**Background**

Teaching hospitals want to do keyhole spine surgery with a robot, so that one experienced surgeon can operate in the same room or in another town. The system includes robot arms at the table, a surgeon's console, optical tracking and the usual endoscopy equipment. The hospitals' own engineers maintain it. We need 20 systems a year. It is a premium product: function and safety come before cost.

**Goals**

- Hold a rigid endoscope and work bone punches through its channel, at least 10 mm past its tip.
- Cut 1 mm of cortical bone per bite.
- Keep two instruments ready, and change between them without hands.
- Let the surgeon feel the tool forces.
- Each arm reaches 0.9 m from shoulder to tool face, and holds 14 kg in any pose, tool drives included.
- A stop button at the table and at the surgeon's seat halts everything. Without power the arms stay put, and instruments come out by hand, without tools.
- The arms work for half an hour without mains.

**Constraints**

- Endoscope: shaft 7 x 250 mm in an 8 mm sheath, head 50 mm long, straight channel 4.1 x 300 mm.
- Tool face ISO 9409-1-50-4-M6; monitors VESA 100; instrument flushing by Luer at 2 bar.
- Whatever touches the wound is steam sterilised; the rest is draped or wiped down.
- 230 V, 4 kW in all.
- Every unit rolls through a 1.0 m door and weighs at most 300 kg. Units at the table are at most 0.7 m wide.
- IEC 60601-1, including a 150 N push at up to 1.5 m height.
- The desk and the foot area each bear 200 N, an equipment shelf 250 N.
- The maker builds medical machines in small series. There is no budget for hardened moulds, and a few fitters build each system from start to finish.

# The design

**The channel sets the accuracy**

A 4 mm punch in a 4.1 mm channel has 0.05 mm of room all round. The alternative is to let tools enter beside the scope. Such a punch stands 367 mm free of its slider. With tube and flatted rod together at EI = 2.0e6 N mm², its tip gives 367³ / (3 x 2.0e6) = 8 mm per newton, and it buckles at π²EI / 4L² = 37 N. That rules it out. In the channel only 20 mm stands free, and the tip gives about 0.001 mm/N.

So the tool must lie in line with the scope, one tool at a time. The tracker resolves 0.12 mm, which is too coarse to thread the punch. Each arm therefore carries a six-axis force sensor on its flange, and the tool arm steers toward zero side force as it feeds.

**Two narrow carts**

One cart with both arms would need a single calibration. But 14 kg at 1,045 mm puts 14 x 9.81 x (1.045 - 0.240) = 111 N m about the line of the castor stems, and two arms on one side double that. I use one arm per cart, on a base 536 mm wide. Six steel plates of 16 kg lie low in each cart. Four powered feet lock it, and their hand wheels free it without power.

Tracker, console and endoscopy tower are wheeled units of their own, so the system has five.

**Seven axes**

Six axes can hold a line. The seventh lets the elbow move aside while the scope stays still. Shoulder to elbow is 420 mm, elbow to wrist 400 and wrist to flange 225.

**Joints without backlash**

A planetary reducer with 6 arc minutes of play would let the flange wander 1,045 x 0.00175 = 1.8 mm. Strain wave units avoid that. Three joint sizes cover the arm:

| Joints | Motor x ratio x 0.75 | Rated | Brake at output |
|---|---|---|---|
| J1, J2 | 2.4 x 160: 288 N m | 280 | 640 |
| J3, J4 | 1.4 x 160: 168 N m | 140, reducer | 320 |
| J5 | 1.4 x 100: 105 N m | 105 | 200 |
| J6, J7 | 0.5 x 160: 60 N m | 60 | 96 |

Payload alone asks 14 x 9.81 x 1.045 = 144 N m of J2, and the arm's own weight adds about as much again.

Each joint is a cartridge round a hollow shaft. The stator is bonded into a 6061 cup. A spoked 7075 torque sensor joins the output to the next link. With its screws out the sensor lifts off and bares the cartridge's screws, so hospital engineers can change a joint without breaking a bond, though its power leads must be unsoldered.

**Feeding a punch 330 mm**

From 10 mm above the inlet to 20 mm past the tip is 330 mm. A slide with that stroke would be at least 50 mm longer, three times over. The arm lowers the punch 60 mm instead, and a 280 mm slide feeds the other 270. At the start of the feed 317 mm is still free but held in the inlet. It then buckles at about 400 N, against the feed's 150 N peak.

Three slides stand 78 mm apart, two of them with punches. The arm changes tools by stepping sideways. An 8 x 2 screw with a 0.04 N m motor gives roughly 110 N. The brake holds only about 50 N, so a hand can push the carriage back.

The scope stands 163 mm from its screw, which makes 150 x 0.163 = 24 N m at the peak. Its slide gets the long rail block, good for 57 N m.

**The bite**

The punch's rod stands still, and a bevelled tube is pushed down onto its foot. The 5.7 mm of edge through 1 mm of bone at 50 MPa needs 285 N, plus up to 19 N for the return spring. The jaw drive peaks at 400 N. Tube and rod are hardened 420 stainless. The bite closes between them and doesn't load the scope.

A flat along the rod leads water from the Luer port to the mouth. With one knurled screw out, the rod draws out for brushing.

**The sterile border**

PPSU bears steam and insulates. An adapter of it latches onto each drive spindle, and the punch latches onto the adapter. A sealed PPSU pin passes the push through. The scope sits in a split PPSU bush under a thumb screw, and slides through a second bush below.

**Making forty arms a year**

Links are hollow and curved, 40 of each kind a year. Milling them from solid would waste most of the block and couldn't reach all of the inside. Sand-cast A356 needs only patterns and cores: walls of 4.5 mm, motor seats 11 mm thick, and 2 mm of stock on the faces to be milled. Cups, shafts and sensors are turned and milled.

The carts' shells and base covers are vacuum formed ABS, which asks for drafted sides and open edges. Joint caps and small covers are sintered PA12. Most frames are laser-cut plate and sawn tube, welded.

**Power, stop and cables**

In each cart the mains pass an isolation transformer to a 48 V, 30 A supply. This feeds a 48 V, 10 Ah battery, and the battery feeds the rest, so a cart rides through a power cut. Console and tower have no battery. Two contactors cut the drives. Any of the three stop buttons opens both carts' contactors, and the joint brakes close. One cart's stop lead runs to the console through a stop unit on the tower's back panel, which cuts burr and generator at the same moment. The handle moves the arms only while the grey pedal is held down.

One power and one bus cable run through every joint's 10 mm bore, from board to board. On the tool slides a flat cable follows the carriage in a rolling loop.

**Desk and tower**

The bought master handle returns up to 12 N to the surgeon's hand. The desk hangs forward from one column. With 200 N on its front edge, two ribs 8 x 50 see 200 x 670 / 6,670 = 20 MPa at the column, even without the plate's help. The pedal tray spans 700 mm in 4 mm steel: 200 N near its front, carried by a 150 mm strip, gives 88 MPa. A tower shelf's ribs, 38 mm wide in all and 27 high, see about 7 MPa under 250 N in the middle. With the load on the front edge, the side rims, 10 x 27 and screwed to the uprights, see 125 x 183 / 1,215 = 19 MPa.

**Order of assembly**

Each cart comes first: frame, ballast, feet, castors and arm base, then deck, shelves and shells. Cartridges are built on the bench, then the arm grows from base to wrist while the harness is threaded. The slides are built by themselves, with drives, adapters and punches, and close onto housings that already sit on the arm. For service, the carts' side shells unscrew from outside.

**Against the brief**

- Endoscope fit, punch 10 mm past the tip: met by geometry, at 20 mm. Threading and steering by force are to be tested, and are the main risk. Fully fed, each 0.1 mm of error beyond the play asks 12EI/L³ x 0.1 = 23 to 27 N of the 47 mm left free. A real channel may also lie off the scope's axis, which calibration must measure.
- 1 mm bite: not shown. At 50 MPa it takes 304 N, above the drive's 200 N rating but within its peak; at the 68 MPa that handbooks also give, 388 + 19 = 407 N. Unless cuts in bone stay below 400 N, the jaw drive must be stronger. Thicker bone must first be thinned with the burr.
- Two instruments ready: met. Changing them without hands: to be tested, since each change ends in threading.
- Force feedback, and operation from another town: to be tested.
- Reach: met, 1,045 mm.
- 14 kg in any pose: missed for continuous holding. With arm or forearm stretched out level, J2 to J4 pass their rated torque by up to 8% by my estimate, though they stay well below peak. For long holds the controller closes their brakes, good for 640 and 320 N m; the arm can't steer meanwhile. This stays open: J2 to J4 need stronger reducers, and J2 a stronger motor, unless the hospitals agree to such holds.
- Stop buttons: met for both arms, their tools and the feet, missed for the master handle. Its motors take 24 V straight from the console's supply, and need a contactor that the console's relay opens. Straight from the socket strip the tower's burr and generator would run on, so they hang on the stop unit: 200 + 300 = 500 W, or 2.2 A at 230 V, against the 6 A of its contacts. Camera and light stay on, to keep the wound in view. After a reset the generator can close a bleeding, while the arms stay put until the grey pedal is pressed. If that cart fails, burr and generator stay off until their leads are moved to the strip, behind the back panel. A bleeding can't wait for that: the generator needs a guarded bypass within reach.
- Holding without power: met. The brakes hold 640 N m at J2 and 320 at J3 and J4, against at most 302 and 151, and 96 at J6 against 31 from the payload.
- Removal by hand: to be tested. The punch pushes back 270 mm, out of the wound, but its end then still stands 50 mm inside the scope's channel. The scope pushes back 100 mm, and only 72 mm of it stands below its second bush, so its tip leaves the wound too; the test must show that its head clears the slides.
- Half an hour without mains: missed, unless console and tower hang on a backed-up supply. Each cart's 480 Wh would last at a mean of 960 W, but when the console's safety relay loses power, both carts' contactors open and the arms only hold. Console and tower must get such a supply built in, sized from their measured draw.
- 230 V: met. 4 kW: to be tested. The ratings add up to about 4.3 kW, but the batteries take the arms' peaks. Each cart's supply must therefore be held 700 W lower, to 740 W, by a limiter that isn't in the model yet: 4.3 - 1.4 = 2.9 kW, or about 3.4 kW from the mains if 15% is lost in supplies and transformers. The rest is for charging the backed-up supplies of console and tower; the test must show that a cart's mean draw stays under its cap.
- Door: met. The console is widest, about 0.92 m with its castors turned out.
- Width at the table: met. With castors turned out, a cart with its arm folded over it takes about 0.68 m, and the tracker stand 0.69 m.
- 300 kg: met, the carts at an estimated 260 kg. The whole system is declared at 930 kg, the sum of its pieces as drawn; it must be weighed.
- 150 N push at 1.5 m: met by calculation for the tracker stand, not yet shown for the carts, against the 150 x 1.5 = 225 N m asked. With castors 215 mm from the middle and turned inward, a cart with its loaded arm out sideways would keep only about 180 N m. More plates in the carts would take cable room and floor clearance, so the castors stand at 240 mm: 180 + 260 x 9.81 x 0.025 = 244 N m. A stand of 52 kg on castors 138 mm from the middle would keep 54 N m. Its steel plate therefore measures 550 x 650 mm, with the castors 250 mm out to each side and two of the carts' 16 kg plates underneath: 125 x 9.81 x (0.250 - 0.032) = 267 N m. A push test must confirm both. The 19 N m that a cart has to spare, under a tenth, rest on estimated weights: it must be weighed first, and get more ballast or width if it falls short. Console and tower are to be tested, after a sum of their own.
- Desk and foot area: met, at 20 MPa against about 100 beside welds in 6061, and 88 against 235 in S235. Shelf: not shown. 19 MPa is about half of ABS's yield, but under lasting load it creeps: the side rims need metal angles, or a creep sum that clears them.
- Tool face and VESA 100: met, with four M6 on a 50 mm circle, and four M4 at 100 x 100 mm.
- Steam, wiping and 2 bar flushing: to be tested.
- Other IEC 60601-1 requirements: to be tested.
- Cost: not costed.

Two more hazards stay open. The arms pass each other with only about 30 mm to spare at work, where ISO 13854 asks 100 mm for a hand: their slides must stand farther apart round the scope. A side load of 20 N on the punch shifts scope and view by an estimated 1.6 mm; the surgeons must say how much is safe. The controller stops both arms when the force or torque sensors feel a touch or side force, before it can hurt a hand or a nerve; tests must set the limits.

The backed-up supply of console and tower isn't in the model that follows. The system can't be released until that supply, the limits for the arms' stop at a touch and the removal by hand are settled, the push tests are passed, and the other open points above are closed.

design.py (build123d, millimetres) builds the pieces and their assembly, and ends with product, the parts list, where each made piece names the folder of its shop programs. Its other words: bodies: what moves as one, the first standing still; joins: how the copies of a body hold; joints: a tree, each at 0 in the pose drawn; stops: copies that meet at the end of a range; loops: pins that close a linkage; couples: gears, screws, belts and cables; followers: pushed along until they touch; springs: their two ends; cables: drawn only; order: each copy with the way it comes from, and how far; show: about six seconds of the product at work; carries: the load of its use; yearly: how many are made in a year; spec: the ratings, loads, sizes and flows of such a product; drives: what moves each axis; tools: tool points with their payload. Part 1 of 8:

FILE: design.py
"""Orthopedic endoscopic surgical robot: two arm carts, tracker stand, surgeon console and endoscopy tower."""

import math
from bisect import bisect
from collections import defaultdict
from functools import cache
from itertools import accumulate
from types import SimpleNamespace as Sizes

from build123d import *

# The single-use film drapes over the arms and the master handle are left off

# ---------------------------------------------------------------- Where the five units stand: x, y, turn
TOWER_AT = (-1760, -165, 33)
TRACKER_AT = (-920, 130, -11)
CARTS_AT = {"left": (-172, 42, -18), "right": (535, 76, -23)}
CONSOLE_AT = (1452, -118, -33)

# ---------------------------------------------------------------- Threads and screws (ISO 261, ISO 273 medium)
PITCH = {2: 0.4, 2.5: 0.45, 3: 0.5, 4: 0.7, 5: 0.8, 6: 1, 8: 1.25, 10: 1.5, 12: 1.75}
CLEAR = {2: 2.4, 2.5: 2.9, 3: 3.4, 4: 4.5, 5: 5.5, 6: 6.6, 8: 9, 10: 11, 12: 13.5}
HEAD = {2: 3.8, 2.5: 4.5, 3: 5.5, 4: 7, 5: 8.5, 6: 10, 8: 13, 10: 16, 12: 18}
KEY = {2: 1.5, 2.5: 2, 3: 2.5, 4: 3, 5: 4, 6: 5, 8: 6, 10: 8, 12: 10}
SUNK_HEAD, BUTTON_HEAD = 2.24, 1.9  # head over thread diameter, ISO 10642 and ISO 7380
LEAD_IN = 0.5
SLIP, PILOT_PLAY = 0.04, 0.2  # play of a small pilot and of a large one, taken off the shaft
DOWEL_TIGHT = 0.03  # a dowel's hole is so much smaller where it is pressed in, and so much larger where it slips in
DOWEL_FLOAT = 1  # where two dowels stand far apart or in a bought unit, the second slips into a slot that points at the first and is so much longer than wide
EDGE_BREAK = 0.3  # of the cut edges that a hand meets
GLUE_LINE = 0.1  # under the trimmed edge of a formed cover
WASHERS = {6: (18, 1.6), 8: (24, 2)}  # ISO 7093, under heads that bear on plastic
LUG = Sizes(thick=1.6, end=14, tube=4.2, washer=0.5)
RIVET_NUT = Sizes(hole=9, head=13, high=1.5, collar=12, behind=13.7, thread=6.5)  # M6
GROMMET_BARB = 0.8
POLE_GROMMET, POST_GROMMET = Sizes(name="Pole grommet", hole=12, bore=8, wall=3), Sizes(name="Post grommet", hole=40, bore=34, wall=3)
TRAY_GROMMET, COLUMN_GROMMET = Sizes(name="Tray grommet", hole=12, bore=8, wall=4), Sizes(name="Column grommet", hole=50, bore=44, wall=4)  # the column's and the posts' pass a mains or video plug
FLOOR_GROMMET = Sizes(name="Floor grommet", hole=16, bore=11, wall=8)  # for the three pedal leads

WHITE, BLACK, GLOSS = "#f2f4f5 paint", "#17181b paint", "#101114 plastic"
WHITE_PLASTIC, GREY_PLASTIC, DARK_PLASTIC = "#f2f4f5 plastic", "#c9cdd1 plastic", "#3b4046 plastic"
GREY, GLASS = "#8d9298 paint", "#15171c plastic"
ALUMINIUM, STAINLESS, STEEL = "aluminium 6061-T6", "stainless steel 303", "mild steel S235"
COVER_ABS = "ABS V0"  # the flame-retardant grade, round what carries mains
UP = (Align.CENTER, Align.CENTER, Align.MIN)
DOWN = (Align.CENTER, Align.CENTER, Align.MAX)
CUT = Mode.SUBTRACT
X, Y, Z = Vector(1, 0, 0), Vector(0, 1, 0), Vector(0, 0, 1)

# ---------------------------------------------------------------- Arm joints: z runs toward the output, 0 is the link's seat face
CUP_FLANGE, CUP_BACK, CUP_WALL = 6, 6.5, 3.5
LINK_GAP = 1
SENSOR_LIP, SENSOR_THICK, SENSOR_SCREWS = 2, 9, 6
REDUCER_SCREWS, SHAFT_SCREWS = 12, 6
SENSOR_DOWELS, DOWEL_LONG = 15, 12  # two dowels at this angle carry a joint's torque into the next link
SEAL_SQUEEZE = (0.2, 0.3)  # on its seat, and at its lip
DECK_SEAL_STRETCH = 3  # on the diameter
TAIL_D, TAIL_SQUARE, TAIL_BORE = 20, 18, 14  # the rotor shaft's tail, which drives the brake
TAIL_BEARING = (17, 26, 5)  # 6803; its seats, and the bores of the other bearings, are k5 and K7, drawn at their nominal size
TAIL_FLOAT, TAIL_PLAY = 0.3, 0.02  # the tail bearing's outer ring slides in the cup, and has so much room each way
TUBE_D, TUBE_BORE, TUBE_MOUTH = 12, 10, 11.2
TUBE_CLAMP = Sizes(d=22, high=6, m=3)  # the torque sensor's boss, whose set screw holds the cable tube
TUBE_BEARING = (12, 21, 5)  # 6801, between rotor shaft and cable tube
GAUGES = Sizes(thick=1.2, band=4, tail=4)
BRAKE_PCD, BRAKE_START = 40, 60
ENCODER_TIGHT = 0.02  # the motor's ring is pressed on flush, and is pulled off for service
ENCODER_D, ENCODER_WIDE, READER = 30, 4, Sizes(x=19.5, long=8, wide=20, high=11, screws=14)
BOARD_D, BOARD_BORE, BOARD_PCD, BOARD_START, BOARD_THICK, STANDOFF = 72, 14, 60, 60, 1.6, 12
MOTOR_LEADS = [(-19.6, -26.4), (-14, -27.5), (-8.4, -28)]  # holes in the joint board
POWER_PADS = Sizes(hole=3, pitch=7.2)  # for cores of 2.5 mm2
LEAD_ANGLE = 120  # where the motor's leads leave the cup
BRAKE_LEAD = Sizes(d=2, hole=3, angle=-38, plug=(15.75, -17.75))  # where the brake's lead leaves the cup, and its plug on the board


def cartridge(**sizes):
    """A joint size: the catalogue sizes of reducer, motor and brake, and the heights that follow from them."""
    j = Sizes(**sizes)
    j.out = CUP_FLANGE + j.out_z
    j.input = j.out + 1 - j.length
    j.stack_top = j.input - 5
    j.stack_foot = j.stack_top - j.stack
    j.shaft_end = j.input - j.grip
    j.floor = j.brake_top - j.brake_thick
    j.back = j.floor - CUP_BACK
    j.skirt = j.od + 2  # bore of the next link, which covers the reducer's flange
    j.top = j.out + SENSOR_THICK
    j.tube_top = j.top + TUBE_CLAMP.high
    j.link_pcd = j.skirt - j.rim
    j.radial_z = j.out + (SENSOR_THICK - SENSOR_LIP) / 2
    j.lead_r = j.brake_d / 2 + j.lead / 2 + 0.3
    j.brake_lead_r = j.brake_d / 2 + BRAKE_LEAD.hole
    j.tail_seat = j.floor - TAIL_FLOAT
    j.tube_seat = j.shaft_end + 4
    return j


LARGE = cartridge(od=147, flange=11, pcd=132, m=5, body=115, depth=32.5, out_z=25, length=65.5, bore=36, shaft=44, out_d=97, out_pcd=72, out_m=5,
                  in_d=54, in_pcd=45, in_m=4, motor=100, stack=15, winding=6, air=75, rotor=62, ledge=2.5, slots=24, poles=28, grip=21,
                  brake_d=78, brake_top=-62, brake_thick=19, lead=6, pilot=121, rim=11, spoke=8, link_m=5, radial_m=5, dowel=6, name="Large",
                  screws=("M5x25", "M5x16", "M4x25", "M5x16", "M5x16"))
MEDIUM = cartridge(od=115, flange=9, pcd=102, m=4, body=90, depth=27.5, out_z=21, length=55.5, bore=29, shaft=35, out_d=76, out_pcd=57, out_m=4,
                   in_d=42, in_pcd=35.5, in_m=3, motor=85, stack=13, winding=5.5, air=63, rotor=51, ledge=2.2, slots=18, poles=20, grip=21,
                   brake_d=64, brake_top=-55, brake_thick=17, lead=6, pilot=95, rim=9, spoke=6, link_m=4, radial_m=5, dowel=4, name="Medium",
                   screws=("M4x25", "M4x14", "M3x25", "M4x16", "M5x16"))
SMALL = cartridge(od=95, flange=8, pcd=84, m=3, body=74, depth=25.5, out_z=19, length=51.5, bore=21, shaft=26, out_d=62, out_pcd=46, out_m=4,
                  in_d=34, in_pcd=27.5, in_m=3, motor=60, stack=10, winding=4.5, air=43, rotor=33, ledge=1.8, slots=18, poles=20, grip=16,
                  brake_d=46, brake_top=-48, brake_thick=14, lead=4.5, pilot=78, rim=8, spoke=5, link_m=4, radial_m=4, dowel=4, name="Small",
                  screws=("M3x20", "M4x14", "M3x20", "M4x16", "M4x12"))
LARGE.out_n, MEDIUM.out_n, SMALL.out_n = 12, 12, 8

# ---------------------------------------------------------------- Arm links: x runs from the pitch axis to the roll joint, the barrel lies on -y
LINK_WALL, STOCK = 4.5, 2
SEAT_THICK, RIB_THICK, SEAL_LAND, RIB_LIP, DOWEL_BOSS = 11, 6, 8, 3, 12
CAP_WALL, CAP_LAP, CAP_INSET, CAP_BOSS, CAP_START = 2.3, 2, 8, 10, 60
SHOULDER_BARREL = Sizes(r=81, long=92, dome=40)
ELBOW_BARREL = Sizes(r=68, long=80, dome=38)
WRIST_BARREL = Sizes(r=58, long=70, dome=36)
WRIST_SHIFT = 15  # the wrist's seam lies off the arm's middle, to make room for the last motor

# Rows: x, y0, y1, half height, fullness. A link that "drives" its pitch joint holds that motor, and its other end is a skirt over the roll joint before it.
SHOULDER = Sizes(barrel=SHOULDER_BARREL, pitch=LARGE, roll=LARGE, drives=True, face=-0.5, cap=-92, reach=180, rows=[
    (0, -89, -4, 78, 4), (45, -89, -4, 72, 3.6), (80, -88, -4, 65, 3), (98, -86, 14, 65, 2.6), (116, -84, 50, 71, 2.2), (133, -82, 75, 79, 2), (150, -81, 81, 81, 2), (200, -81, 81, 81, 2)])
UPPER_ARM = Sizes(barrel=SHOULDER_BARREL, pitch=LARGE, roll=MEDIUM, drives=False, face=-0.5, cap=-92, reach=244, rows=[
    (0, -89, -4, 78, 4), (45, -89, -4, 71, 3.6), (80, -88, -4, 62, 3), (110, -84, 18, 59, 2.6), (145, -77, 48, 61, 2.2), (185, -69, 63, 64, 2), (220, -65, 65, 65, 2), (264, -65, 65, 65, 2)])
ELBOW = Sizes(barrel=ELBOW_BARREL, pitch=MEDIUM, roll=MEDIUM, drives=True, face=-0.5, cap=-80, reach=175, rows=[
    (0, -77, -4, 65, 4), (38, -77, -4, 60, 3.6), (67, -76, -4, 54, 3), (88, -73, 14, 54, 2.6), (108, -70, 42, 58, 2.2), (128, -67, 61, 63, 2), (146, -65, 65, 65, 2), (195, -65, 65, 65, 2)])
FOREARM = Sizes(barrel=ELBOW_BARREL, pitch=MEDIUM, roll=MEDIUM, drives=False, face=-0.5, cap=-80, reach=224, rows=[
    (0, -77, -4, 65, 4), (38, -77, -4, 59, 3.6), (67, -76, -4, 52, 3), (95, -74, 18, 51, 2.6), (128, -71, 48, 57, 2.2), (165, -67, 62, 63, 2), (200, -65, 65, 65, 2), (244, -65, 65, 65, 2)])
WRIST = Sizes(barrel=WRIST_BARREL, pitch=SMALL, roll=MEDIUM, drives=True, face=-WRIST_SHIFT - 0.5, cap=-WRIST_SHIFT - 70, reach=175, rows=[
    (0, -82, -19, 55, 4), (32, -82, -19, 51, 3.6), (57, -81, -19, 46, 3), (80, -77, 2, 46, 2.6), (104, -72, 36, 53, 2.2), (127, -67, 60, 62, 2), (146, -65, 65, 65, 2), (195, -65, 65, 65, 2)])
HAND = Sizes(barrel=WRIST_BARREL, pitch=SMALL, roll=SMALL, drives=False, face=WRIST_SHIFT - 0.5, cap=WRIST_SHIFT - 70, reach=178, rows=[
    (0, -52, 11, 55, 4), (32, -52, 11, 50, 3.6), (57, -52, 11, 44, 3), (76, -52, 31, 44, 2.6), (96, -53, 47, 47, 2.2), (125, -54, 53, 52, 2), (150, -54, 54, 54, 2), (198, -54, 54, 54, 2)])

SHOULDER_HEIGHT = 360  # from the cart's arm seat to J2
BASE = Sizes(d=142, foot=186, foot_thick=14, pcd=165, pin=8, high=SHOULDER_HEIGHT - SHOULDER.reach - LINK_GAP)
FLANGE = Sizes(d=108, face=47, thick=8, pcd=50, pilot=31.5, pin=6)  # ISO 9409-1-50-4-M6
FORCE_SENSOR = Sizes(d=75, high=25, bore=12, pcd=62, dowels=116)

# Axis: joint size, reducer ratio, limit (deg), speed (deg/s), rated and peak torque (N m); rated is the less of the reducer's mean torque and 75% of motor times ratio
AXES = [(LARGE, 160, 170, 60, 280, 480), (LARGE, 160, 120, 60, 280, 480), (MEDIUM, 160, 170, 100, 140, 229), (MEDIUM, 160, 120, 75, 140, 229),
        (MEDIUM, 100, 170, 130, 105, 204), (SMALL, 160, 120, 135, 60, 120), (SMALL, 160, 175, 135, 60, 120)]
POSES = {"left": (-19, 56, -19, 103, 86, 113, -46), "right": (20, 57, -16, 109, 27, 48, -35)}  # from the upright arm
CLUSTER_LOAD, SINGLE_LOAD = 5, 11.5  # kg; the flange's rated 14 kg, less the tool drives that are drawn on it

# ---------------------------------------------------------------- Slides: x across, y up from the top end, z out of the black front plate
SLIDE = Sizes(wide=74, plate=8, deep=46, wall=2.5, floor=4, skin=2.4, corner=8, boss=9, fillet=8.5, slot_x=-21, slot=7, screw_x=-10, screw_z=-21, boss_x=31)
LONG_SLIDE = Sizes(name="Long", length=550, nose=75, tip=40, rail_top=-8, rail=440, home=-70, stroke=280, bosses=(-20, -190, -460), board_y=-285, mount_y=-290)
SHORT_SLIDE = Sizes(name="Short", length=353, nose=0, tip=0, rail_top=-45, rail=260, home=-96, stroke=110, bosses=(-20, -333), board_y=-140, mount_y=-204)
RAIL = Sizes(wide=15, high=10, waist=12.6, pitch=40, sink=4.5, top=16, block=(32, 42), holes=(12.5, 10))  # miniature profile rail 15
SCOPE_CARRIAGE = Sizes(block=(32, 59), holes=(12.5, 12.5))  # the long block of that rail, since the scope stands far out
BALL_SCREW = Sizes(d=8, lead=2, journal=6, end=4, nut=14, flange=27, flats=18, pcd=21, over=15, under=20)
PLATE_POCKETS = Sizes(deep=5.5, rim=3.5, spine=13, fillet=4.2)
SUPPORT = Sizes(wide=42, high=25, ears=21, holes=30, fixed=20, floating=12, bearing=17)
FEED_MOTOR = Sizes(d=22, long=65, pilot=10, pcd=17, face=56, bracket=6)
NUT_BRACKET = Sizes(long=14, fin=4, half=14, low=11, screws=4, shoulder=-9.5, ear=(-33.5, -12.5), root=1.6)  # ear: its end and its underside
FLAT_CABLE = Sizes(thick=0.5, x=-29.7, fixed=-202, moving=3, loop=-212)  # 6 wide; y of its two clips, and of its loop's middle with the carriage at the top
CABLE_CLIP = Sizes(wide=7.6, long=8, wall=0.8, gap=0.8)
TROUGH = Sizes(ends=(-368, -196), wide=9.7, base=1.2, wall=1, top=-18.5)
SADDLE = Sizes(at=(-12, -1), wide=10, long=22, high=6.5, room=(14, 5.3), lead=-6)  # at, lead: from the middle of the slide's mount
TOOL_BOARD = Sizes(x=23, wide=20, long=160, holes=(-76, 0, 76), standoff=5)
SMALL_SOCKETS = Sizes(x=-6.6, key=75.5, sensor=0.5, light=-75)  # on the tool board, in its own frame
SWITCH_X = 8  # the nut bracket passes the switches with 1 to spare
CLUSTER_PITCH, BRACKET_THICK, BRACKET_SCREWS, SLIDE_PORT = 78, 18, (12, 42), (22, 0)
MOUNT_PIN, PLATE_PIN = Sizes(d=4, long=10, proud=4), Sizes(d=3, long=8, proud=4)  # two dowels in each face from the force sensor to the slide plate
RAIL_PIN = Sizes(d=3, long=8, proud=3, inset=12)  # the rail is pushed against two dowels
ANGLE = Sizes(leg=10, high=80, axis_z=-36, screws=(12, 25))  # the single slide's bracket
STATUS_LIGHT = [(-12, -10), (-12, -120), (-34, -95), (-34, -10)]  # z, y
NOSE_KEY_Y, NOSE_KEY_D = -500, 12
LIGHT_LEAD, LEAD_HOLE = (-36, -22), 4  # y, z of the hole behind a status light

# ---------------------------------------------------------------- Drive packs and holders: y from the middle of the carriage, but the lower holder's from the slide's top end
PACK = Sizes(wide=62, top=70, bottom=-65, seam=-41, front=100, plate=6, round=8, wall=2.2, axis=58, deck=5, cover_screws=(45, -28))
DISPLAY = Sizes(wide=50, long=92, y=15, thick=2)
GEARS = Sizes(module=0.8, wheel=30, pinion=25, top=-42.5, wide=5, backlash=0.08)
SPINDLE = Sizes(d=10, tight=0.01, bore=4.2, end=-85, shoulder=-49, bearing=(10, 19, 5))  # 6800
PACK_MOTOR = Sizes(d=16, pilot=7, screws=13, roll=58, jaw=75, shaft=3, flat=2.8, rod=4, rod_end=-86)
ADAPTER = Sizes(d=28, nose=14, step=-80, end=-100, latch=-73)
TOOL_HUB = Sizes(d=26, end=-143, latch=-91, floor=-140, drain=-133, drain_d=6, play=0.1)
TOOL = Sizes(d=4, bore=3.5, top=-151, tip=-517, land=0.05, bevel=0.35, rod=3.4)  # it passes the 4.1 working channel of a 7 mm endoscope, which guides it in the wound
JAW = Sizes(stroke=6, spare=1, foot=2, mouth=12, spine=2, root=1, channel=0.5)  # spare: travel for what gives under the bite
LATCH = Sizes(m=8, thread=4.5, collar=10, pin=4, reach=7.4, travel=3, knob=12, spot=11, hub=12, adapter=10.6)  # reach: from its seat to the pin's tip; hub, adapter: the seats' radii
PUSH_PIN = Sizes(d=5.5, bore=5.6, long=5, stem=4, groove=(4, 1.4), ring=(4, 1))
SLIDER = Sizes(d=ADAPTER.nose - TOOL_HUB.play, top=ADAPTER.end - 1, head=-123, nose=10, end=-158, slot=8.2)
FLUSH_PORT = Sizes(z=-148, m=3, seat=4, spot=7, stud=2.1, long=9)  # Luer lock, ISO 80369-7
ANCHOR = Sizes(d=8, long=23, past=10, z=-115, thread=7, rod_end=3.7)  # past: how far it reaches beyond the axis
ANCHOR_SCREW = Sizes(m=4, thread=6, relief=(3, 1.5), pin=2, long=16.5, head=12, high=5)
JAW_SPRING = Sizes(outer=13, wire=1, coils=4, free=26)  # opens the jaw with 11 to 19 N
HOLDER = Sizes(wide=18, high=32, lap=104, end=122, tip=(32, 38, 52), axis=142, lower_y=-328)
SCOPE_BUSH = Sizes(d=12, bore=8.1, flange=24, thick=5, long=34, slit=2, root=2)
GUIDE_BUSH = Sizes(bore=9, flange=20, thick=2, barb=0.4, ramp=3, slit=3, legs=14)
BUSH_PLAY = 0.1  # of both bushes in their tips
THUMB_SCREW = Sizes(long=12, head=16, high=9.5)  # M4

# ---------------------------------------------------------------- At work: the endoscope stands upright in the holders, and one punch at a time runs in its channel
# The endoscope is sterile kit that is clamped in for the operation: it isn't drawn, and its channel is taken on its axis
SCOPE = Sizes(d=7, sheath=8, channel=4.1, long=250, head=50)  # long: its shaft; its head sits on the scope bush's flange, and the channel runs through both
WORK_SPOT = (200, -620, 1000)  # the scope's tip in the wound
SCOPE_WORK = Sizes(turn=30, feed=100)  # turn: of the slide about the channel
TOOL_WORK = Sizes(turn=-90, feed=270, past=20, over=10, steps=6)  # past: the punch's end beyond the scope's tip; over: above its inlet, from where the arm threads it in so many steps
TOOL_DRIVES = ("drive 2", "drive 1", "drive 11")

# ---------------------------------------------------------------- Castors: the origin lies on the floor under the stem, and the wheels trail toward +y
CART_CASTOR = Sizes(name="Cart", d=110, high=135, wide=72, body=24, trail=30, collar=44)
CONSOLE_CASTOR = Sizes(name="Console", d=116, high=135, wide=70, body=24, trail=30, collar=44)
SMALL_CASTOR = Sizes(name="Small", d=100, high=122, wide=62, body=22, trail=32, collar=36)
CASTOR_STUD = 14

# ---------------------------------------------------------------- Arm cart: the front is -y
CART_CASTORS = (240, 282)
CART_SWIVELS = {"left": (52, 60, 36, 70), "right": (197, 60, 172, 85)}
CART_BASE = [(268, -368, 70), (268, -228, 70), (202, -115, 120), (202, 175, 60), (268, 240, 40), (268, 368, 55)]
CHASSIS = Sizes(top=150, inset=12)
SKIRT = Sizes(top=182, wide=26, edge=4, screws=[(90, -349), (183, -60), (183, 110), (90, 349)])
COVER = Sizes(top=222, wall=2.8, plan=(342, 606, 70, 39))  # the plan at its top: width, depth, corner, middle
SEAM = 0.6
SHELL = Sizes(half=180, wall=3.2, front=-268, rear=320, seam=-120, corner=75, rear_corner=60, draft=4.5, rear_draft=2, foot=222.5, top=816.4, screws=(-105, 200))
FRONT_ROWS = [(204, 21, 0), (222, 9, 0), (243, 0, 0), (650, 0, 0), (718, 0, 30), (841, 0, 30)]  # z, drawn in all round, bulge
SIDE_ROWS = [(204, 21, 30), (222, 9, 30), (243, 0, 30), (300, 0, 30), (365, 0, 0), (765, 0, 0), (841, 0, -25)]
CART_VENT = Sizes(z=296, columns=13, rows=13, pitch=(14, 8), long=15, wide=3.2)
BAND = Sizes(foot=730, thick=2.5, ends=(-208, -165))
LIGHT_BAR = Sizes(long=262, high=18, z=791, thick=6, lead=60)
DECK = Sizes(half=205, front=-322, rear=392, corners=(130, 75), foot=817, top=862, rim=30, edge=10, face=850, groove=824, gap=28, groove_front=-188, skin=6, collar=146)
DRAIN = Sizes(at=(152, 345), d=10, drip=(26, 14), deep=3)  # in each rear corner of the deck, with a drip groove round it
DECK_ROOM = Sizes(wide=250, deep=235, y=112)
DECK_POSTS = [(-95, -60), (95, -60), (-40, 258), (40, 258)]
STOP_AT, KEY_AT, BUTTONS_AT, PANEL_AT = (5, 35), (90, 200), [(50, 20), (70, 60), (90, 100)], (10, 150)
ARM_AT, ARM_SEAT = (0, -200), 740
ARM_PLATE = Sizes(thick=12, half=115, front=-293, rear=282, ear=24, port=90, window=(130, 300, 75))
POST = Sizes(side=40, wall=5, x=88, front=-175, rear=262, bosses=(395, 548))
BALLAST = Sizes(wide=226, deep=380, thick=20, y=43, count=4, under=2, screws=(140, 100), wings=(160, -70, 115))
SHELF = Sizes(levels=(285, 440, 595), thick=3, up=30, down=30, screws=18, shim=2)
SIDE_LIGHT = Sizes(long=60, high=12, thick=2, corner=5)
FEET = [(x * 138, y) for x in (-1, 1) for y in (-120, 165)]
FOOT = Sizes(d=44, high=100, sleeve=26, sleeve_end=62, pad=36, clear=20, stroke=25, screws=30)
RELEASE = Sizes(m=10, pad=4, wheel=10, flutes=12, flute=5, lift=6, grip=14, swivel=(6, 9, 3))  # the hand screw in each foot's rod
FAN = Sizes(side=120, thick=25, holes=105, z=500)
INLET = Sizes(x=(60, 24), z=272, hole=24, screws=(9.5, 12))
INLET_HOOD = Sizes(wide=76, top=27, eave=21, foot=-18, deep=26, wall=2.4, flange=9)  # heights from the sockets' axis
REAR_SEAM = Sizes(wide=2.2, foam=3)  # between the side shells
CLINCH_HOLE, CART_EARTH_AT, SIDE_LIGHT_AT = 5.4, (0, -196), (250, 254)
STOP = Sizes(hole=22.5, thread=14, behind=26, nut=(28, 5))  # IEC 60947-5-1, 22 mm


def cabinet(name, sold_as, grams, finish, wide, deep, high, at, shelf=0):
    return Sizes(name=name, sold_as=sold_as, grams=grams, finish=finish, wide=wide, deep=deep, high=high, at=at, shelf=shelf)


# The electrics of a cart, with their terminals toward the front
TRANSFORMER = cabinet("Isolation transformer", "medical toroidal isolation transformer 230 V to 230 V, 1600 VA, potted", 11500, "black plastic", 170, 170, 90, (-80, 135))
BATTERY = cabinet("Battery", "lithium iron phosphate uninterruptible pack 48 V 10 Ah, 30 A, two fused outputs, with protection, thermistor and charger", 5600, "#27415e plastic", 140, 220, 90, (95, 110))
FILTER = cabinet("Mains filter", "medical mains filter with two-pole breaker, 250 V 10 A", 450, "zinc steel", 70, 100, 45, (0, -70))
SUPPLY_48 = cabinet("Drive supply", "medical power supply 230 V to 48 V 30 A, 1440 W", 2000, "aluminium", 130, 280, 45, (-80, 80), 1)
SUPPLY_24 = cabinet("Logic supply", "DC converter 48 V to 24 V 12 A, 290 W, with fused fan output", 950, "aluminium", 110, 210, 40, (80, 115), 1)
CONTACTORS = cabinet("Contactor pair", "two DC contactors in series, 48 V 40 A, coils 24 V, with mirror contacts and a 30 A fuse", 700, "#55595f plastic", 90, 70, 80, (55, -95), 1)
SAFETY_RELAY = cabinet("Safety relay", "programmable safety relay 24 V, PL e, four two-channel inputs, four two-channel outputs, safety bus over Ethernet", 350, "#e8c11c plastic", 70, 90, 90, (-20, -85), 2)
CHOPPER = cabinet("Brake chopper", "shunt regulator 48 V, clamps at 57 V, with resistor 3 ohm, 1000 W peak", 600, "anodised aluminium", 100, 80, 45, (75, -95), 2)
CONTROLLER = cabinet("Arm controller", "CAN FD motion controller 24 V 20 W, with fused outputs, and four motor outputs on a 48 V input of their own", 1900, "#30343a paint", 150, 210, 60, (-90, 115), 2)
COMPUTER = cabinet("Real-time computer", "fanless real-time computer 24 V 120 W, with 5G modem, four network ports, one PoE++", 3200, "anodised aluminium", 150, 210, 75, (90, 115), 2)
CART_ELECTRICS = [TRANSFORMER, BATTERY, FILTER, SUPPLY_48, SUPPLY_24, CONTACTORS, SAFETY_RELAY, CHOPPER, CONTROLLER, COMPUTER]
TERMINAL = Sizes(deep=8, z=16, high=14)

# ---------------------------------------------------------------- Tracker stand
STAND_CASTORS, STAND_SWIVELS = (250, 300), (128, 110, 122, 120)
STAND = Sizes(wide=384, deep=452, corner=90, plate=147, rim=164, crown=206, foot=(550, 650, 45), ledge=32, screws=[(60, 204), (170, 0), (60, -204)])  # foot: width, depth and corner of the steel plate
PEDESTAL = Sizes(wide=212, deep=216, corner=62, wall=3, gap=0.2, top=778, plate=8, screws=(55, 30), socket=(-28, 260))
NECK = Sizes(inset=6, top=803, spigot=4)
STAND_DECK = Sizes(wide=290, deep=322, y=22, corner=78, top=849, rim=24, face=840, groove=812, gap=22, groove_front=-60)
POLE = Sizes(d=42, wall=3, y=68, top=1836, ports=(230, 1820))
HEAD_ARM = Sizes(wide=62, foot=1796, top=1843, front=-262, rear=100, channel=26, roof=6, tie=(-225, 1812))
TILT = Sizes(y=-178, z=1748, plate=-217, travel=25, pin=10, screws=(18, 20), mount=(32, 22))
TRACKER = Sizes(long=620, foot=1686, high=104, end=68, front=-304, back=-221, lens=192, bow=110, edge=9)
HANDLE = Sizes(d=12, wide=150, drop=66, bend=26, y=-268)
CRADLE_THICK = 4
TRACKER_PORT = Sizes(at=(60, 1722), window=(24, 22), socket=(12, 9, 14))  # RJ45

# ---------------------------------------------------------------- Screens: width, height, depth, and the rim round the glass at side, top and foot
BIG_SCREEN = Sizes(name="Main", wide=762, high=497, deep=53, rim=(4, 20, 20), corner=14)
TOUCH_SCREEN = Sizes(name="Touch", wide=503, high=312, deep=32, rim=(22, 22, 24), corner=12)
UPPER_SCREEN = Sizes(name="Upper", wide=590, high=368, deep=50, rim=(25, 21, 27), corner=4)
LOWER_SCREEN = Sizes(name="Lower", wide=584, high=350, deep=50, rim=(5, 5, 21), corner=3)
VESA = [(x, y) for x in (-50, 50) for y in (-50, 50)]  # VESA 100, M4
SCREEN_BRACKET = Sizes(deep=55 - RIVET_NUT.high, wide=124, web=62, foot=62, thick=2.5, screws=16)
SCREEN_PORT = 95  # from a screen's middle down to where its cables leave the post

# ---------------------------------------------------------------- Surgeon console: the surgeon sits at -y
LEG = Sizes(x=360, wide=100, knee=(-20, 248), slope=9.3, long=482, white=30, black=36, tip=38, edge=8, screws=(-400, -70), spar_screws=(-330, -130))
SPAR = Sizes(thick=20, under=24, over=22, front=-450, rear=480, foot=18, end=564)
CONSOLE_SWIVELS = (8, 20, 0, -70)
PLINTH = Sizes(rear=570, foot=200, limb=35, corner=14, screws=[(150, 17.5), (392, 70)], notch=Sizes(y=440, wide=60, high=30))
FIN = Sizes(thick=10, outline=[(-258, 76, 10), (70, 76, 30), (150, 160, 30), (556, 160, 10)], start=-350)
CONSOLE_PLATE = Sizes(top=270, thick=8, gap=2, sockets=470, fan=(0, 415), grille=(8, 16))  # gap: to the plinth
TRAY = Sizes(z=44, thick=4, front=-450, nose=232, cheek=-300, rear=205, screws=(35, 175), port=24)
FOOT_REST = Sizes(wide=300, deep=130, high=45, at=(95, -250), screws=110, plate=1.5)
PEDAL = Sizes(wide=84, long=112, high=36, y=125, travel=7, places={"Yellow": -112, "Blue": 0, "Grey": 112})
BODY = Sizes(wide=780, deep=564, y=277, top=550, corner=42, edge=22, draft=3, wall=3, pillars=(318, 180))
BODY_VENT = Sizes(z=362, columns=26, rows=5, pitch=(24, 15), long=23, wide=3.2, lean=17)
COLUMN = Sizes(wide=176, deep=160, wall=4, y=250, cap=10, screws=(60, 52), port=330)
DESK = Sizes(half=380, front=-500, rear=150, tongue=(225, 400), foot=762, top=805, edge=12, room=(318, -425, 100), skin=8, port=20)
DESK_PLATE = Sizes(thick=8, half=345, front=-455, screws=[(331, -440), (331, -170), (331, 100)])
DESK_RIB = Sizes(thick=8, x=89, outline=[(-120, 754), (115, 712), (320, 712)])
CONSOLE_EARTH_AT, DESK_EARTH_AT = (130, 70), (-45, 120)
SHROUD = Sizes(wide=420, front=-200, rear=385, foot=700, wall=2.4, neck=(226, 192), corners=(60, 40), collar=5, draft=5)
SIDE_HANDLE = Sizes(white=18, black=10, screws=(-478, 119), cover_screws=[(-430, 735), (-60, 703), (300, 718)],
                    outline=[(-522, 812, 14), (-400, 668, 30), (400, 702, 18), (400, 742, 18), (150, 734, 10), (138, 797, 8), (100, 797, 8), (92, 731, 10), (-382, 710, 16), (-472, 812, 14)])
REAR_HANDLE = Sizes(d=22, at=(378, 722))
DESK_STRIP = Sizes(front=-430, rear=88, high=18)
BACK_WALL = Sizes(y=130, top=1062, corner=135, screws=(140, 330))
HOOD = Sizes(wide=280, wall=3, rim=18, front=-130, back=20, screws=(-80, 70))
MAT = Sizes(front=-290, thick=2)
SCREEN_POST = Sizes(wide=88, deep=60, wall=3, top=1460)
MAIN_SCREEN_AT, TOUCH_SCREEN_AT, TOUCH_LEAN = (0, 112, 1407), (-191, -220, 1010), 11
MASTER = Sizes(at=(228, -30), z=928, r=110, back=-75, face=45, end=175, screws=(60, 50))  # back, face and end lie along its axis
DELTA = Sizes(pivot=(42, 72), arm=60, lean=15, drum=22, thick=8, gap=17, ball=4, platform=(34, 165), swing=(-15, 40), angles=(90, 210, 330))  # pivot, platform: radius, and place along the axis
WRIST_YOKE = Sizes(turned=12, reach=68, drum=21, grip=(26, 36), lever=(23, 33))  # grip: height on the drum, and slant
JOYSTICKS, KEYBOARD_AT, MOUSE_AT, CONSOLE_STOP_AT = [(-221, -392), (-120, -392), (-20, -392)], (-147, -300), (79, -390), (-300, -405)
DESK_KEY = Sizes(at=(-30, -442), d=40, high=5, bay=(24, 44))  # bay: the room for its lead
WORKSTATION = cabinet("Workstation", "medical computer 230 V 350 W, with shrouded mains plug, 5G modem, three network ports, and video in and out", 7500, "#30343a paint", 190, 300, 120, (-205, 255))
CONSOLE_SUPPLY = cabinet("Console supply", "medical isolation transformer 600 VA with 24 V 8 A supply, breaker and shrouded terminals", 7000, "black plastic", 170, 240, 110, (200, 255))
CONSOLE_RELAY = Sizes(**{**vars(SAFETY_RELAY), "at": (245, 450)})
CONSOLE_SOCKETS = [("Mains inlet", 100), ("Stop socket", 140), ("Stop socket", 180), ("Network socket", -110), ("Network socket", -150), ("Video socket", -190), ("Video socket", -230)]

# ---------------------------------------------------------------- Endoscopy tower
TOWER_CASTORS, TOWER_SWIVELS = (240, 230), (172, 80, 175, 60)
TOWER_BASE = Sizes(plate=134, top=158, outline=[(150, -232, 150), (215, -276, 50), (292, -276, 44), (292, 276, 44), (215, 276, 50), (150, 232, 150)])
UPRIGHT_POST = Sizes(x=268, y=10, wide=36, deep=200, corner=10, wall=3, tapped=6, screws=62, top=1217, holes=(-42, 42))
TOWER_SHELF = Sizes(half=250, front=-215, rear=215, corner=32, thick=27, skin=6, rim=10, levels=(427, 658, 858, 1053), screws=17, panel_screws=180, port=(150, 30, 180))
TOWER_TOP = Sizes(half=292, front=-222, rear=250, thick=34)
DRAWER = Sizes(foot=165, seam=322, thick=1.5, legs=-165, slide_z=240, slide=(-150, 200), gap=12.7, high=45, travel=250, box=(178, 296))
GRIP = Sizes(top=165, foot=148, high=24)
BACK_PANEL = Sizes(thick=1.2, hole=8, pitch=36)
TOWER_POST = Sizes(wide=60, deep=40, y=95, top=1890, foot=(190, 170, 10), screws=(72, 55))
LOWER_SCREEN_AT, UPPER_SCREEN_AT = (0, -30, 1480), (0, -30, 1843)
CAMERA_AT, CUP = (322, -118), Sizes(d=58, bore=46, z=1195, high=30)
TOWER_EARTH = Sizes(upright=375, panel=(-100, 480), foot=(-12, 118))
SOCKET_STRIP = Sizes(long=400, high=50, deep=44, z=540, screws=150)
VIDEO_SOCKETS = [(-190, 600), (190, 600)]  # on the back panel: the camera's video out, the navigation video in
TOWER_TRANSFORMER = cabinet("Tower transformer", "enclosed medical isolation transformer 230 V to 230 V, 1000 VA, with inlet and breaker", 7800, "black plastic", 200, 200, 62, (0, -105))  # hangs under the base, terminals to the rear
STOP_UNIT = cabinet("Stop unit", "self-monitoring two-channel safety relay 24 V 3 W, PL e, boxed with mains inlet, two switched outlets 250 V 6 A, and two eight-pole stop sockets in its base", 700, "#e8c11c plastic", 70, 90, 60, (175, 471))  # on the back panel, at x and z, terminals toward -x
STOP_UNIT_SOCKETS = [(0, -18), (0, 18)]


def apparatus(name, sold_as, grams, finish, wide, deep, high, at, shelf, window, socket):
    """A box on a shelf; window is x, z, width, height on its front, socket is x, z."""
    return Sizes(name=name, sold_as=sold_as, grams=grams, finish=finish, wide=wide, deep=deep, high=high, at=at, shelf=shelf, window=window, socket=socket)


PROCESSOR = apparatus("Camera processor", "4K endoscope camera processor, 230 V 80 W", 6500, "#dfe4e8 paint", 375, 330, 138, (-17, -190), 3, (-92, 82, 142, 78), (100, 96))
LIGHT_SOURCE = apparatus("Light source", "LED cold light source for endoscopes, 230 V 150 W", 6000, "#e6eaee paint", 375, 330, 112, (-8, -190), 2, (-88, 64, 12, 48), (102, 77))
GENERATOR = apparatus("Radiofrequency generator", "bipolar radiofrequency generator 4 MHz, 230 V 300 W", 7000, "#c4c8cc paint", 258, 300, 123, (0, -190), 1, (0, 68, 254, 106), (-95, 32))
BURR_UNIT = Sizes(wide=302, deep=240, high=103, at=(-10, -175), nose=36, lean=42, sockets=(-62, 30, 92))
APPARATUS_FOOT = 13
APPARATUS_VENT = Sizes(first=45, columns=4, pitch=(34, 10), long=24, wide=3.2, margin=22)
GENERATOR_PLUGS, GENERATOR_SWITCH = [(-35, 26), (30, 36)], (98, 22, 20)  # x and width; x, width and height

# ---------------------------------------------------------------- Cables, and where they plug into a joint board (angle on its plug circle)
POWER = Sizes(d=5, finish="#c0281e rubber", enters=24, leaves=270, offset=2.2)
BUS = Sizes(d=3, finish="#6a3fb5 rubber", enters=-24, leaves=90, offset=2.2)
PLUG_RADIUS, PLUG_HIGH, MOTOR_PLUG_RADIUS = 27, 4, 32
MAINS, SIGNAL, NETWORK, EARTH = "black rubber", "#8d9298 rubber", "#c9cdd1 rubber", "#b9c21e rubber"
CART_LANE, OVER_BOXES = -222, 108  # the riser in front of the shelves, and the height of the wires over a shelf


# ================================================================ The parts list, and features that many pieces share
PIECES = {}


def made(name, material, finish, **more):
    """Enters a piece that the shop makes in the parts list."""
    PIECES[name] = {"folder": name.lower().replace(" ", "_"), "material": material, "finish": finish, **more}
    return cache


def bought(name, sold_as, material=None, finish=None, grams=None, **more):
    """Enters a bought part, or one piece of a bought unit, in the parts list."""
    told = {"material": material, "finish": finish, "grams": grams, **more}
    PIECES[name] = {"bought": sold_as, **{word: value for word, value in told.items() if value is not None}}
    return cache


def around(pcd, count, start=0):
    """The points of a bolt circle."""
    return [polar(pcd / 2, start + 360 * k / count) for k in range(count)]


def polar(radius, angle):
    return radius * math.cos(math.radians(angle)), radius * math.sin(math.radians(angle))


def corners(x, y, about=(0, 0)):
    return [(about[0] + i * x, about[1] + k * y) for i in (-1, 1) for k in (-1, 1)]


def mirrored(half):
    """An outline from its right half."""
    return half + [(-p[0], *p[1:]) for p in reversed(half) if p[0]]


def stud(d, pitch, z, length):
    """The male thread of a bought part."""
    return [{"male": True, "d": d, "pitch": pitch, "from": [0, 0, z], "to": [0, 0, z + length]}]


def threads_into(face, points, m, depth):
    """The tapped holes in any face of a bought part."""
    return [{"male": False, "d": m, "pitch": PITCH[m], "from": list(at.position), "to": list((at * Pos(0, 0, -depth)).position)} for at in places(face, points)]


def threads(m, points, z, depth):
    """The tapped holes of a bought part, from height z over depth."""
    return [{"male": False, "d": m, "pitch": PITCH[m], "from": [x, y, z], "to": [x, y, z + depth]} for x, y in points]


def chamfered(points):
    """A profile in which a corner with a third number is chamfered by that much."""
    out = []
    for before, (r, z, *edge), after in zip(points[-1:] + points, points, points[1:] + points[:1]):
        for other in (before, after) if edge else ():
            share = edge[0] / math.dist((r, z), other[:2])
            out.append((r + (other[0] - r) * share, z + (other[1] - z) * share))
        out += [] if edge else [(r, z)]
    return out


def outline(points, plane=Plane.XY):
    """A sketch through points; a corner with a third number is rounded to that radius."""
    with BuildSketch(plane) as sketch:
        Polygon(*[p[:2] for p in points], align=None)
        for x, y, *radius in points:
            if radius and radius[0]:
                fillet(sketch.vertices().sort_by_distance((x, y, 0))[0], radius[0])
    return sketch.sketch


def oblong(width, depth, radius, at=(0, 0), plane=Plane.XY):
    with BuildSketch(plane) as sketch:
        with Locations(at):
            RectangleRounded(width, depth, radius) if radius else Rectangle(width, depth)
    return sketch.sketch


def inset(sketch, by):
    with BuildSketch() as smaller:
        add(sketch)
        offset(amount=-by)
    return smaller.sketch


def strip(path, thick, radius, plane):
    """The section of a bent sheet whose middle runs along path; radius is the inside of its bends."""
    points, left, right = [Vector(*p) for p in path], [], []
    ways = [(b - a).normalized() for a, b in zip(points, points[1:])]
    for point, before, after in zip(points, ways[:1] + ways, ways + ways[-1:]):
        across, bend = Z.cross(before + after) * (thick / 2 / (1 + before.dot(after))), before.cross(after).Z
        for edge, hand in ((left, 1), (right, -1)):
            corner = point + hand * across
            edge.append((corner.X, corner.Y, 0 if abs(bend) < 1e-6 else radius + thick * (hand * bend < 0)))
    return outline(right + left[::-1], plane)


def level(z):
    return Plane.XY.offset(z)


def front(y):
    """The upright plane at y, with x to the right and z up; it faces the front."""
    return Plane.XZ.offset(-y)


def side(x):
    """The upright plane at x, with y to the right and z up; it faces +x."""
    return Plane.YZ.offset(x)


def turn(profile, mode=Mode.ADD, at=Location()):
    """Revolves a profile of (radius, z) corners about the z axis of at."""
    plane = Plane(at)
    section = Plane(plane.origin, x_dir=plane.x_dir, z_dir=-plane.y_dir)
    revolve(outline(chamfered(profile), section), Axis(plane.origin, plane.z_dir), mode=mode)


def ring(outside, bore, z0, z1, mode=Mode.ADD, at=Location()):
    turn([(bore / 2, z0), (outside / 2, z0), (outside / 2, z1), (bore / 2, z1)], mode, at)


def raised(sketch, z0, z1, mode=Mode.ADD):
    """A plan, extruded between two heights."""
    extrude(Pos(0, 0, z0) * sketch, z1 - z0, dir=Z, mode=mode)


def slab(width, depth, z0, z1, radius=0, at=(0, 0), mode=Mode.ADD):
    extrude(oblong(width, depth, radius, at, level(z0)), z1 - z0, mode=mode)


def places(face, points):
    """Places on a face: a plane with points in it, or the way that the face looks with points in space."""
    if isinstance(face, Vector):
        return [Plane(point, z_dir=face).location for point in points]
    return [face.location * Pos(*point) for point in points]


def lifted(points, z):
    return [(x, y, z) for x, y in points]


def pegs(face, points, d, length, mode=Mode.ADD):
    with Locations(*places(face, points)):
        Cylinder(d / 2, length, align=UP, mode=mode)


def drill(face, points, d, depth):
    with Locations(*places(face, points)):
        Cylinder(d / 2, depth, align=DOWN, mode=CUT)


def tap(face, points, m, depth, through=False):
    """Tapped holes; a blind one is drilled three pitches deeper than its thread."""
    drill(face, points, m, depth)
    if not through:
        drill(face, points, round(m - PITCH[m], 2), depth + 3 * PITCH[m])


def ream(face, points, d, depth):
    """Blind holes for dowels; the drill goes deeper than the reamer."""
    drill(face, points, d, depth)
    drill(face, points, round(d - 0.2, 1), depth + 1)


def counterbore(face, points, m, sink, depth):
    drill(face, points, CLEAR[m], depth)
    drill(face, points, math.ceil(HEAD[m] + 0.5), sink)


def countersink(face, points, m, depth):
    """Holes for ISO 10642 screws, whose heads end flush with the face."""
    drill(face, points, CLEAR[m], depth)
    with Locations(*[place * Pos(0, 0, 1) for place in places(face, points)]):
        Cone(CLEAR[m] / 2, SUNK_HEAD * m / 2 + 1, (SUNK_HEAD * m - CLEAR[m]) / 2 + 1, align=DOWN, mode=CUT)


def below(z):
    """The plane of an underside at z: it looks down, and keeps x."""
    return Plane((0, 0, z), x_dir=(1, 0, 0), z_dir=(0, 0, -1))


def flipped(points):
    """Points of the top view, as they lie in a plane that looks down."""
    return [(x, -y) for x, y in points]


def block(width, depth, z0, z1, radius=0, at=(0, 0)):
    with BuildPart() as part:
        slab(width, depth, z0, z1, radius, at)
    return part.part


def span(x, y, z, mode=Mode.ADD):
    """A box between two limits on each axis."""
    with Locations((min(x), min(y), min(z))):
        Box(abs(x[1] - x[0]), abs(y[1] - y[0]), abs(z[1] - z[0]), align=Align.MIN, mode=mode)


def hoop(outside, bore, height, z=0):
    with BuildPart() as part:
        ring(outside, bore, z, z + height)
    return part.part


def slots(face, rows, depth):
    """Slots into a face, each as x, y, length, width, angle."""
    with BuildSketch(face) as sketch:
        for x, y, length, width, angle in rows:
            with Locations((x, y)):
                SlotOverall(length, width, rotation=angle)
    extrude(sketch.sketch, -depth, mode=CUT)


def dowel_slot(point, d, angle):
    """The slot for the second dowel of a pair, as a row for slots."""
    return *point, d + DOWEL_TIGHT + DOWEL_FLOAT, d + DOWEL_TIGHT, angle


def rims(part, axis=Axis.Z, ends=(0, -1)):
    """The outer edges of a plate's two faces."""
    return [edge for end in ends for edge in part.faces().sort_by(axis)[end].outer_wire().edges()]


def deburred(blank, thick):
    """A thin sheet with the cut edges of both its faces broken."""
    with BuildPart() as sheet:
        add(blank)
        beside = defaultdict(list)
        for face in sheet.faces():
            for edge in face.edges():
                beside[edge].append(face.normal_at(edge @ 0.5))
        chamfer([edge for edge, normals in beside.items() if abs(normals[0].dot(normals[-1])) < 0.1 and not edge.is_closed and abs(edge.length - thick) > 0.01], EDGE_BREAK)
    return sheet.part


@cache
def make_nut(m, flats, high):
    with BuildPart() as nut:
        with BuildSketch():
            RegularPolygon(flats / 2, 6, major_radius=False)
            Circle(m / 2, mode=CUT)
        extrude(amount=high)
    return nut.part


@cache
def make_dowel(d, length):
    with BuildPart() as pin:
        turn([(0, 0), (d / 2, 0, d / 10), (d / 2, length, d / 10), (0, length)])
    return pin.part


@cache
def make_washer(m):
    return hoop(WASHERS[m][0], m + 0.4, WASHERS[m][1])


def make_grommet(g):
    """The outer face of its wall is z = 0."""
    rim, hole, bore = g.hole / 2 + 2.5, g.hole / 2, g.bore / 2
    with BuildPart() as grommet:
        turn([(bore, 2), (rim, 2), (rim, 0), (hole, 0), (hole, -g.wall), (hole + GROMMET_BARB, -g.wall), (hole - 0.5, -g.wall - 2), (bore, -g.wall - 2)])
    return grommet.part

for _g in (POLE_GROMMET, POST_GROMMET, TRAY_GROMMET, COLUMN_GROMMET, FLOOR_GROMMET):
    bought(_g.name, f"push-in rubber grommet for a {_g.hole} mm hole, {_g.hole} x {_g.bore}, {_g.wall} mm panel", "rubber", "black rubber", _g.hole / 10)


@bought("Earth lug", "bare ring terminal 2.5 mm2, M4", "copper, tinned", "tin", 1.2)
def make_earth_lug():
    with BuildPart() as lug:
        slab(12, 8, 0, LUG.thick, 3.9, (2, 0))
        pegs(side(LUG.end / 2), [(0, LUG.tube / 2 + 0.05)], LUG.tube, LUG.end / 2)
        drill(level(LUG.thick), [(0, 0)], 4.3, LUG.thick)
    return lug.part


@bought("Toothed lock washer", "toothed lock washer DIN 6798 A for M4, 8 x 0.5", "spring steel", "zinc steel", 0.1)
def make_toothed_lock_washer():
    return hoop(8, 4.3, LUG.washer)


@cache
def make_screw(standard, m, length):
    """A socket screw: its head bears on z = 0 (a countersunk one ends there), its shank points down."""
    tip = [(0, -length), (m / 2, -length, 0.12 * m)]
    if standard == "ISO4762":
        top, head = m, [(m / 2, 0), (HEAD[m] / 2, 0), (HEAD[m] / 2, m, 0.1 * m)]
    elif standard == "ISO7380":
        top, head = 0.55 * m, [(m / 2, 0), (BUTTON_HEAD * m / 2, 0), (BUTTON_HEAD * m / 2, 0.1 * m), (0.75 * m, 0.35 * m), (0.42 * m, 0.55 * m)]
    elif standard == "ISO4026":
        top, head = 0, [(m / 2, 0, 0.1 * m)]
    else:
        top, head = 0, [(m / 2, (1 - SUNK_HEAD) * m / 2), (SUNK_HEAD * m / 2, 0)]
    with BuildPart() as screw:
        turn([*tip, *head, (0, top)])
        with BuildSketch(level(top)):
            RegularPolygon(KEY[m] / 2 if standard == "ISO4762" else 0.26 * m, 6, major_radius=False)
        extrude(amount=-0.4 * m, mode=CUT)
    return screw.part


# ================================================================ Sculpted bodies, lofted through rows
def section(x, y0, y1, high, n):
    """The outline across x, from y0 to y1 and high to each side of z = 0; n is 2 for an ellipse and more for a fuller shape."""
    y, half, edges = (y0 + y1) / 2, (y1 - y0) / 2, []
    for way in (1, -1):
        angles = [k * math.pi / 400 for k in range(401)]
        reach = [(abs(math.cos(t)) ** n + abs(math.sin(t)) ** n) ** (-1 / n) for t in angles]
        fine = [Vector(x, y + half * r * math.cos(t), way * high * r * math.sin(t)) for t, r in zip(angles, reach)]
        run = [0, *accumulate((b - a).length for a, b in zip(fine, fine[1:]))]
        spots = [(bisect(run, s := run[-1] * k / 12) - 1, s) for k in range(1, 12)]
        points = [fine[0], *(fine[i] + (fine[i + 1] - fine[i]) * ((s - run[i]) / (run[i + 1] - run[i])) for i, s in spots), fine[-1]]
        tangents = [Vector(0, 0, end * way * run[-1] / 12) for end in (1, -1)]
        edges.append(Edge.make_spline(points, tangents, parameters=list(range(13)), scale=False))
    return Wire(edges)


def between(rows, x):
    """The row at x, on curves that pass through the given rows and never overshoot them."""
    rates = [[(v - u) / (b[0] - a[0]) for u, v in zip(a, b)] for a, b in zip(rows, rows[1:])]
    slopes = [rates[0], *([2 * p * q / (p + q) if p * q > 0 else 0 for p, q in zip(a, b)] for a, b in zip(rates, rates[1:])), rates[-1]]
    k = min(max(bisect([row[0] for row in rows], x) - 1, 0), len(rows) - 2)
    h = rows[k + 1][0] - rows[k][0]
    t = (x - rows[k][0]) / h
    return [(1 + 2 * t) * (1 - t) ** 2 * a + t * (1 - t) ** 2 * h * p + t * t * (3 - 2 * t) * b + t * t * (t - 1) * h * q
            for a, b, p, q in zip(rows[k], rows[k + 1], slopes[k], slopes[k + 1])]


def sculpted(rows, start, end, wall=0, count=19):
    """A smooth body along x through rows (x, y0, y1, half height, fullness); with a wall, the room inside it."""
    sections = []
    for k in range(count):
        x = start + (end - start) * k / (count - 1)
        row, before, after = between(rows, x), between(rows, x - 5), between(rows, x + 5)
        y0, y1, high = (row[i] + way * wall * math.hypot(1, (after[i] - before[i]) / 10) for i, way in ((1, 1), (2, -1), (3, -1)))
        sections.append(section(x, y0, y1, high, row[4]))
    return Solid.make_loft(sections)


# ================================================================ Arm joints: bought parts
def make_reducer_housing(j):
    with BuildPart() as housing:
        seat, top = CUP_FLANGE, j.out - SENSOR_LIP - 1
        turn([(j.shaft / 2 + 0.45, seat - j.depth), (j.body / 2, seat - j.depth, 0.8), (j.body / 2, seat), (j.od / 2, seat), (j.od / 2, seat + j.flange),
              (j.body / 2, seat + j.flange), (j.body / 2, top, 0.8), (j.out_d / 2 + 0.1, top), (j.out_d / 2 + 0.1, seat + 2), (j.shaft / 2 + 0.45, seat + 2)])
        drill(level(seat + j.flange), around(j.pcd, REDUCER_SCREWS), j.m + 0.5, j.flange)
    return housing.part


def make_reducer_output(j):
    """The inner ring of the unit's crossed roller bearing."""
    with BuildPart() as output:
        turn([(j.shaft / 2 + 0.1, CUP_FLANGE + 2.1), (j.out_d / 2, CUP_FLANGE + 2.1), (j.out_d / 2, j.out, LEAD_IN), (j.shaft / 2 + 0.1, j.out)])
        drill(level(j.out), around(j.out_pcd, j.out_n), j.out_m, 1.6 * j.out_m)
    return output.part


def make_reducer_input(j):
    """The hollow shaft that carries the wave generator."""
    with BuildPart() as shaft:
        collar = CUP_FLANGE - j.depth - 0.4
        turn([(j.bore / 2, j.input), (j.in_d / 2, j.input, 0.3), (j.in_d / 2, collar), (j.shaft / 2, collar), (j.shaft / 2, j.out + 1, LEAD_IN), (j.bore / 2, j.out + 1)])
        drill(below(j.input), around(j.in_pcd, SHAFT_SCREWS), j.in_m, 5)
    return shaft.part


def make_stator(j):
    with BuildPart() as stack:
        ring(j.motor, j.air, j.stack_foot, j.stack_top)
        with Locations((0, 0, j.stack_foot)), PolarLocations(j.air / 2, j.slots):
            Box(2.4, 1.2, j.stack, align=UP, mode=CUT)
    return stack.part


def make_windings(j):
    inner, outer = j.air / 2 + 1.3, j.motor / 2 - j.ledge - 0.5
    with BuildPart() as coils:
        for z, tall in ((j.stack_top, j.winding), (j.stack_foot, -j.winding)):
            turn([(inner, z), (outer, z), (outer, z + tall, 1.5), (inner, z + tall, 1.5)])
    return coils.part


def make_rotor(j):
    with BuildPart() as magnets:
        ring(j.air - 1.2, j.rotor, j.stack_foot - 2, j.stack_top + 2)
        with Locations((0, 0, j.stack_foot - 2)), PolarLocations(j.air / 2 - 0.6, j.poles):
            Box(4, 0.5, j.stack + 4, align=UP, mode=CUT)
    return magnets.part


def make_brake_body(j):
    """Coil, springs, armature and counter plate; the disc runs between the last two."""
    bore, gap = TAIL_D / 2 + 1.5, j.brake_top - 2
    with BuildPart() as brake:
        turn([(bore, j.floor), (j.brake_d / 2, j.floor, LEAD_IN), (j.brake_d / 2, j.brake_top, LEAD_IN), (bore, j.brake_top), (bore, gap),
              (j.brake_d / 2 - 3, gap), (j.brake_d / 2 - 3, gap - 3.2), (bore, gap - 3.2)])
        drill(below(j.floor), flipped(around(BRAKE_PCD, 3, BRAKE_START)), 3, 7)
    return brake.part


def make_brake_disc(j):
    with BuildPart() as disc:
        with BuildSketch(level(j.brake_top - 5.1)):
            Circle(j.brake_d / 2 - 3.5)
            Rectangle(TAIL_SQUARE + 0.1, TAIL_SQUARE + 0.1, mode=CUT)
        extrude(amount=3)
    return disc.part


def make_lip_seal(j):
    seat, lip = j.od / 2 - 2, j.skirt / 2 + SEAL_SQUEEZE[1]
    with BuildPart() as seal:
        turn([(seat - SEAL_SQUEEZE[0], 0.5), (seat + 1.5, 0.5), (lip, 4), (lip, 4.6), (seat + 1.4, 3), (seat + 1.4, CUP_FLANGE), (seat - SEAL_SQUEEZE[0], CUP_FLANGE)])
    return seal.part


def make_gauge_ring(j):
    """A flex circuit: a finger with its gauges lies on each spoke, a band outside the screw heads joins them, and a tail leads to the amplifier inside."""
    band, amplifier, reach = (j.out_pcd + HEAD[j.out_m]) / 2 + 1, (j.out_pcd - HEAD[j.out_m]) / 2 - 2, j.link_pcd / 2 - 8
    with BuildPart() as gauges:
        with BuildSketch(level(j.top)):
            with PolarLocations(reach / 2, SENSOR_SCREWS, 30):
                Rectangle(reach, j.spoke - 1)
            Circle(band + GAUGES.band)
            Circle(band, mode=CUT)
            with PolarLocations((band + 1) / 2, 1, 180 / j.out_n):
                Rectangle(band + 1, GAUGES.tail)
            Circle(amplifier)
            Circle(TUBE_D, mode=CUT)
        extrude(amount=GAUGES.thick)
    return gauges.part


def enter_cartridge(j, reducers, motor, brake, grams):
    """Enters the bought parts of one joint size."""
    for name, sold_as in reducers.items():
        bought(f"{name} reducer housing", sold_as, "alloy steel", "grey steel", grams[0])
        bought(f"{name} reducer output", sold_as, "bearing steel", "bright steel", grams[1], threads=threads(j.out_m, around(j.out_pcd, j.out_n), j.out, -1.6 * j.out_m))
        bought(f"{name} reducer input", sold_as, "alloy steel", "bright steel", grams[2], threads=threads(j.in_m, around(j.in_pcd, SHAFT_SCREWS), j.input, 5))
    bought(f"{j.name} stator", motor, "laminated silicon steel", "steel", grams[3])
    bought(f"{j.name} windings", motor, "copper, potted", "copper", grams[4])
    bought(f"{j.name} rotor", motor, "steel ring with neodymium magnets", "nickel", grams[5])
    bought(f"{j.name} brake", brake, STEEL, "zinc steel", grams[6], threads=threads(3, around(BRAKE_PCD, 3, BRAKE_START), j.floor, 7))
    bought(f"{j.name} brake disc", brake, "aluminium disc with linings", "black linings", grams[7])
    bought(f"{j.name} lip seal", f"rotary lip seal {j.od - 4} x {j.skirt} x 5.5, FKM", "rubber FKM", "dark grey rubber", 4)
    bought(f"{j.name} gauge ring", f"strain gauge bridge on six flex fingers, {j.link_pcd - 16} across, with amplifier, 5 V", "polyimide", "#c8862a plastic", 3)


enter_cartridge(LARGE, {"Large": "strain wave reducer, high-torque hollow unit 32, 160 to 1, 280 N m mean, bore 36, with crossed roller bearing"},
                "frameless torque motor 100 x 15, bore 62, 2.4 N m, 48 V, 1700 rpm", "thin spring-applied brake 4 N m, 48 V 8 W, 78 x 19", (3060, 900, 400, 255, 250, 177, 480, 30))
enter_cartridge(MEDIUM, {"Medium": "strain wave reducer, high-torque hollow unit 25, 160 to 1, 140 N m mean, bore 29, with crossed roller bearing",
                         "Forearm": "strain wave reducer, high-torque hollow unit 25, 100 to 1, 140 N m mean, bore 29, with crossed roller bearing"},
                "frameless torque motor 85 x 13, bore 51, 1.4 N m, 48 V, 2800 rpm", "thin spring-applied brake 2 N m, 48 V 7 W, 64 x 17", (1428, 420, 200, 164, 168, 120, 270, 20))
enter_cartridge(SMALL, {"Small": "strain wave reducer, high-torque hollow unit 20, 160 to 1, 64 N m mean, bore 21, with crossed roller bearing"},
                "frameless torque motor 60 x 10, bore 33, 0.5 N m, 48 V, 4000 rpm", "thin spring-applied brake 0.6 N m, 48 V 5 W, 46 x 14", (938, 276, 120, 68, 70, 54, 105, 8))


@bought("Tail bearing inner ring", "BEARING 6803")
def make_tail_bearing_inner_ring():
    return hoop(19.9, TAIL_BEARING[0], TAIL_BEARING[2])


@bought("Tail bearing outer ring", "BEARING 6803")
def make_tail_bearing_outer_ring():
    return hoop(TAIL_BEARING[1], 20.4, TAIL_BEARING[2])
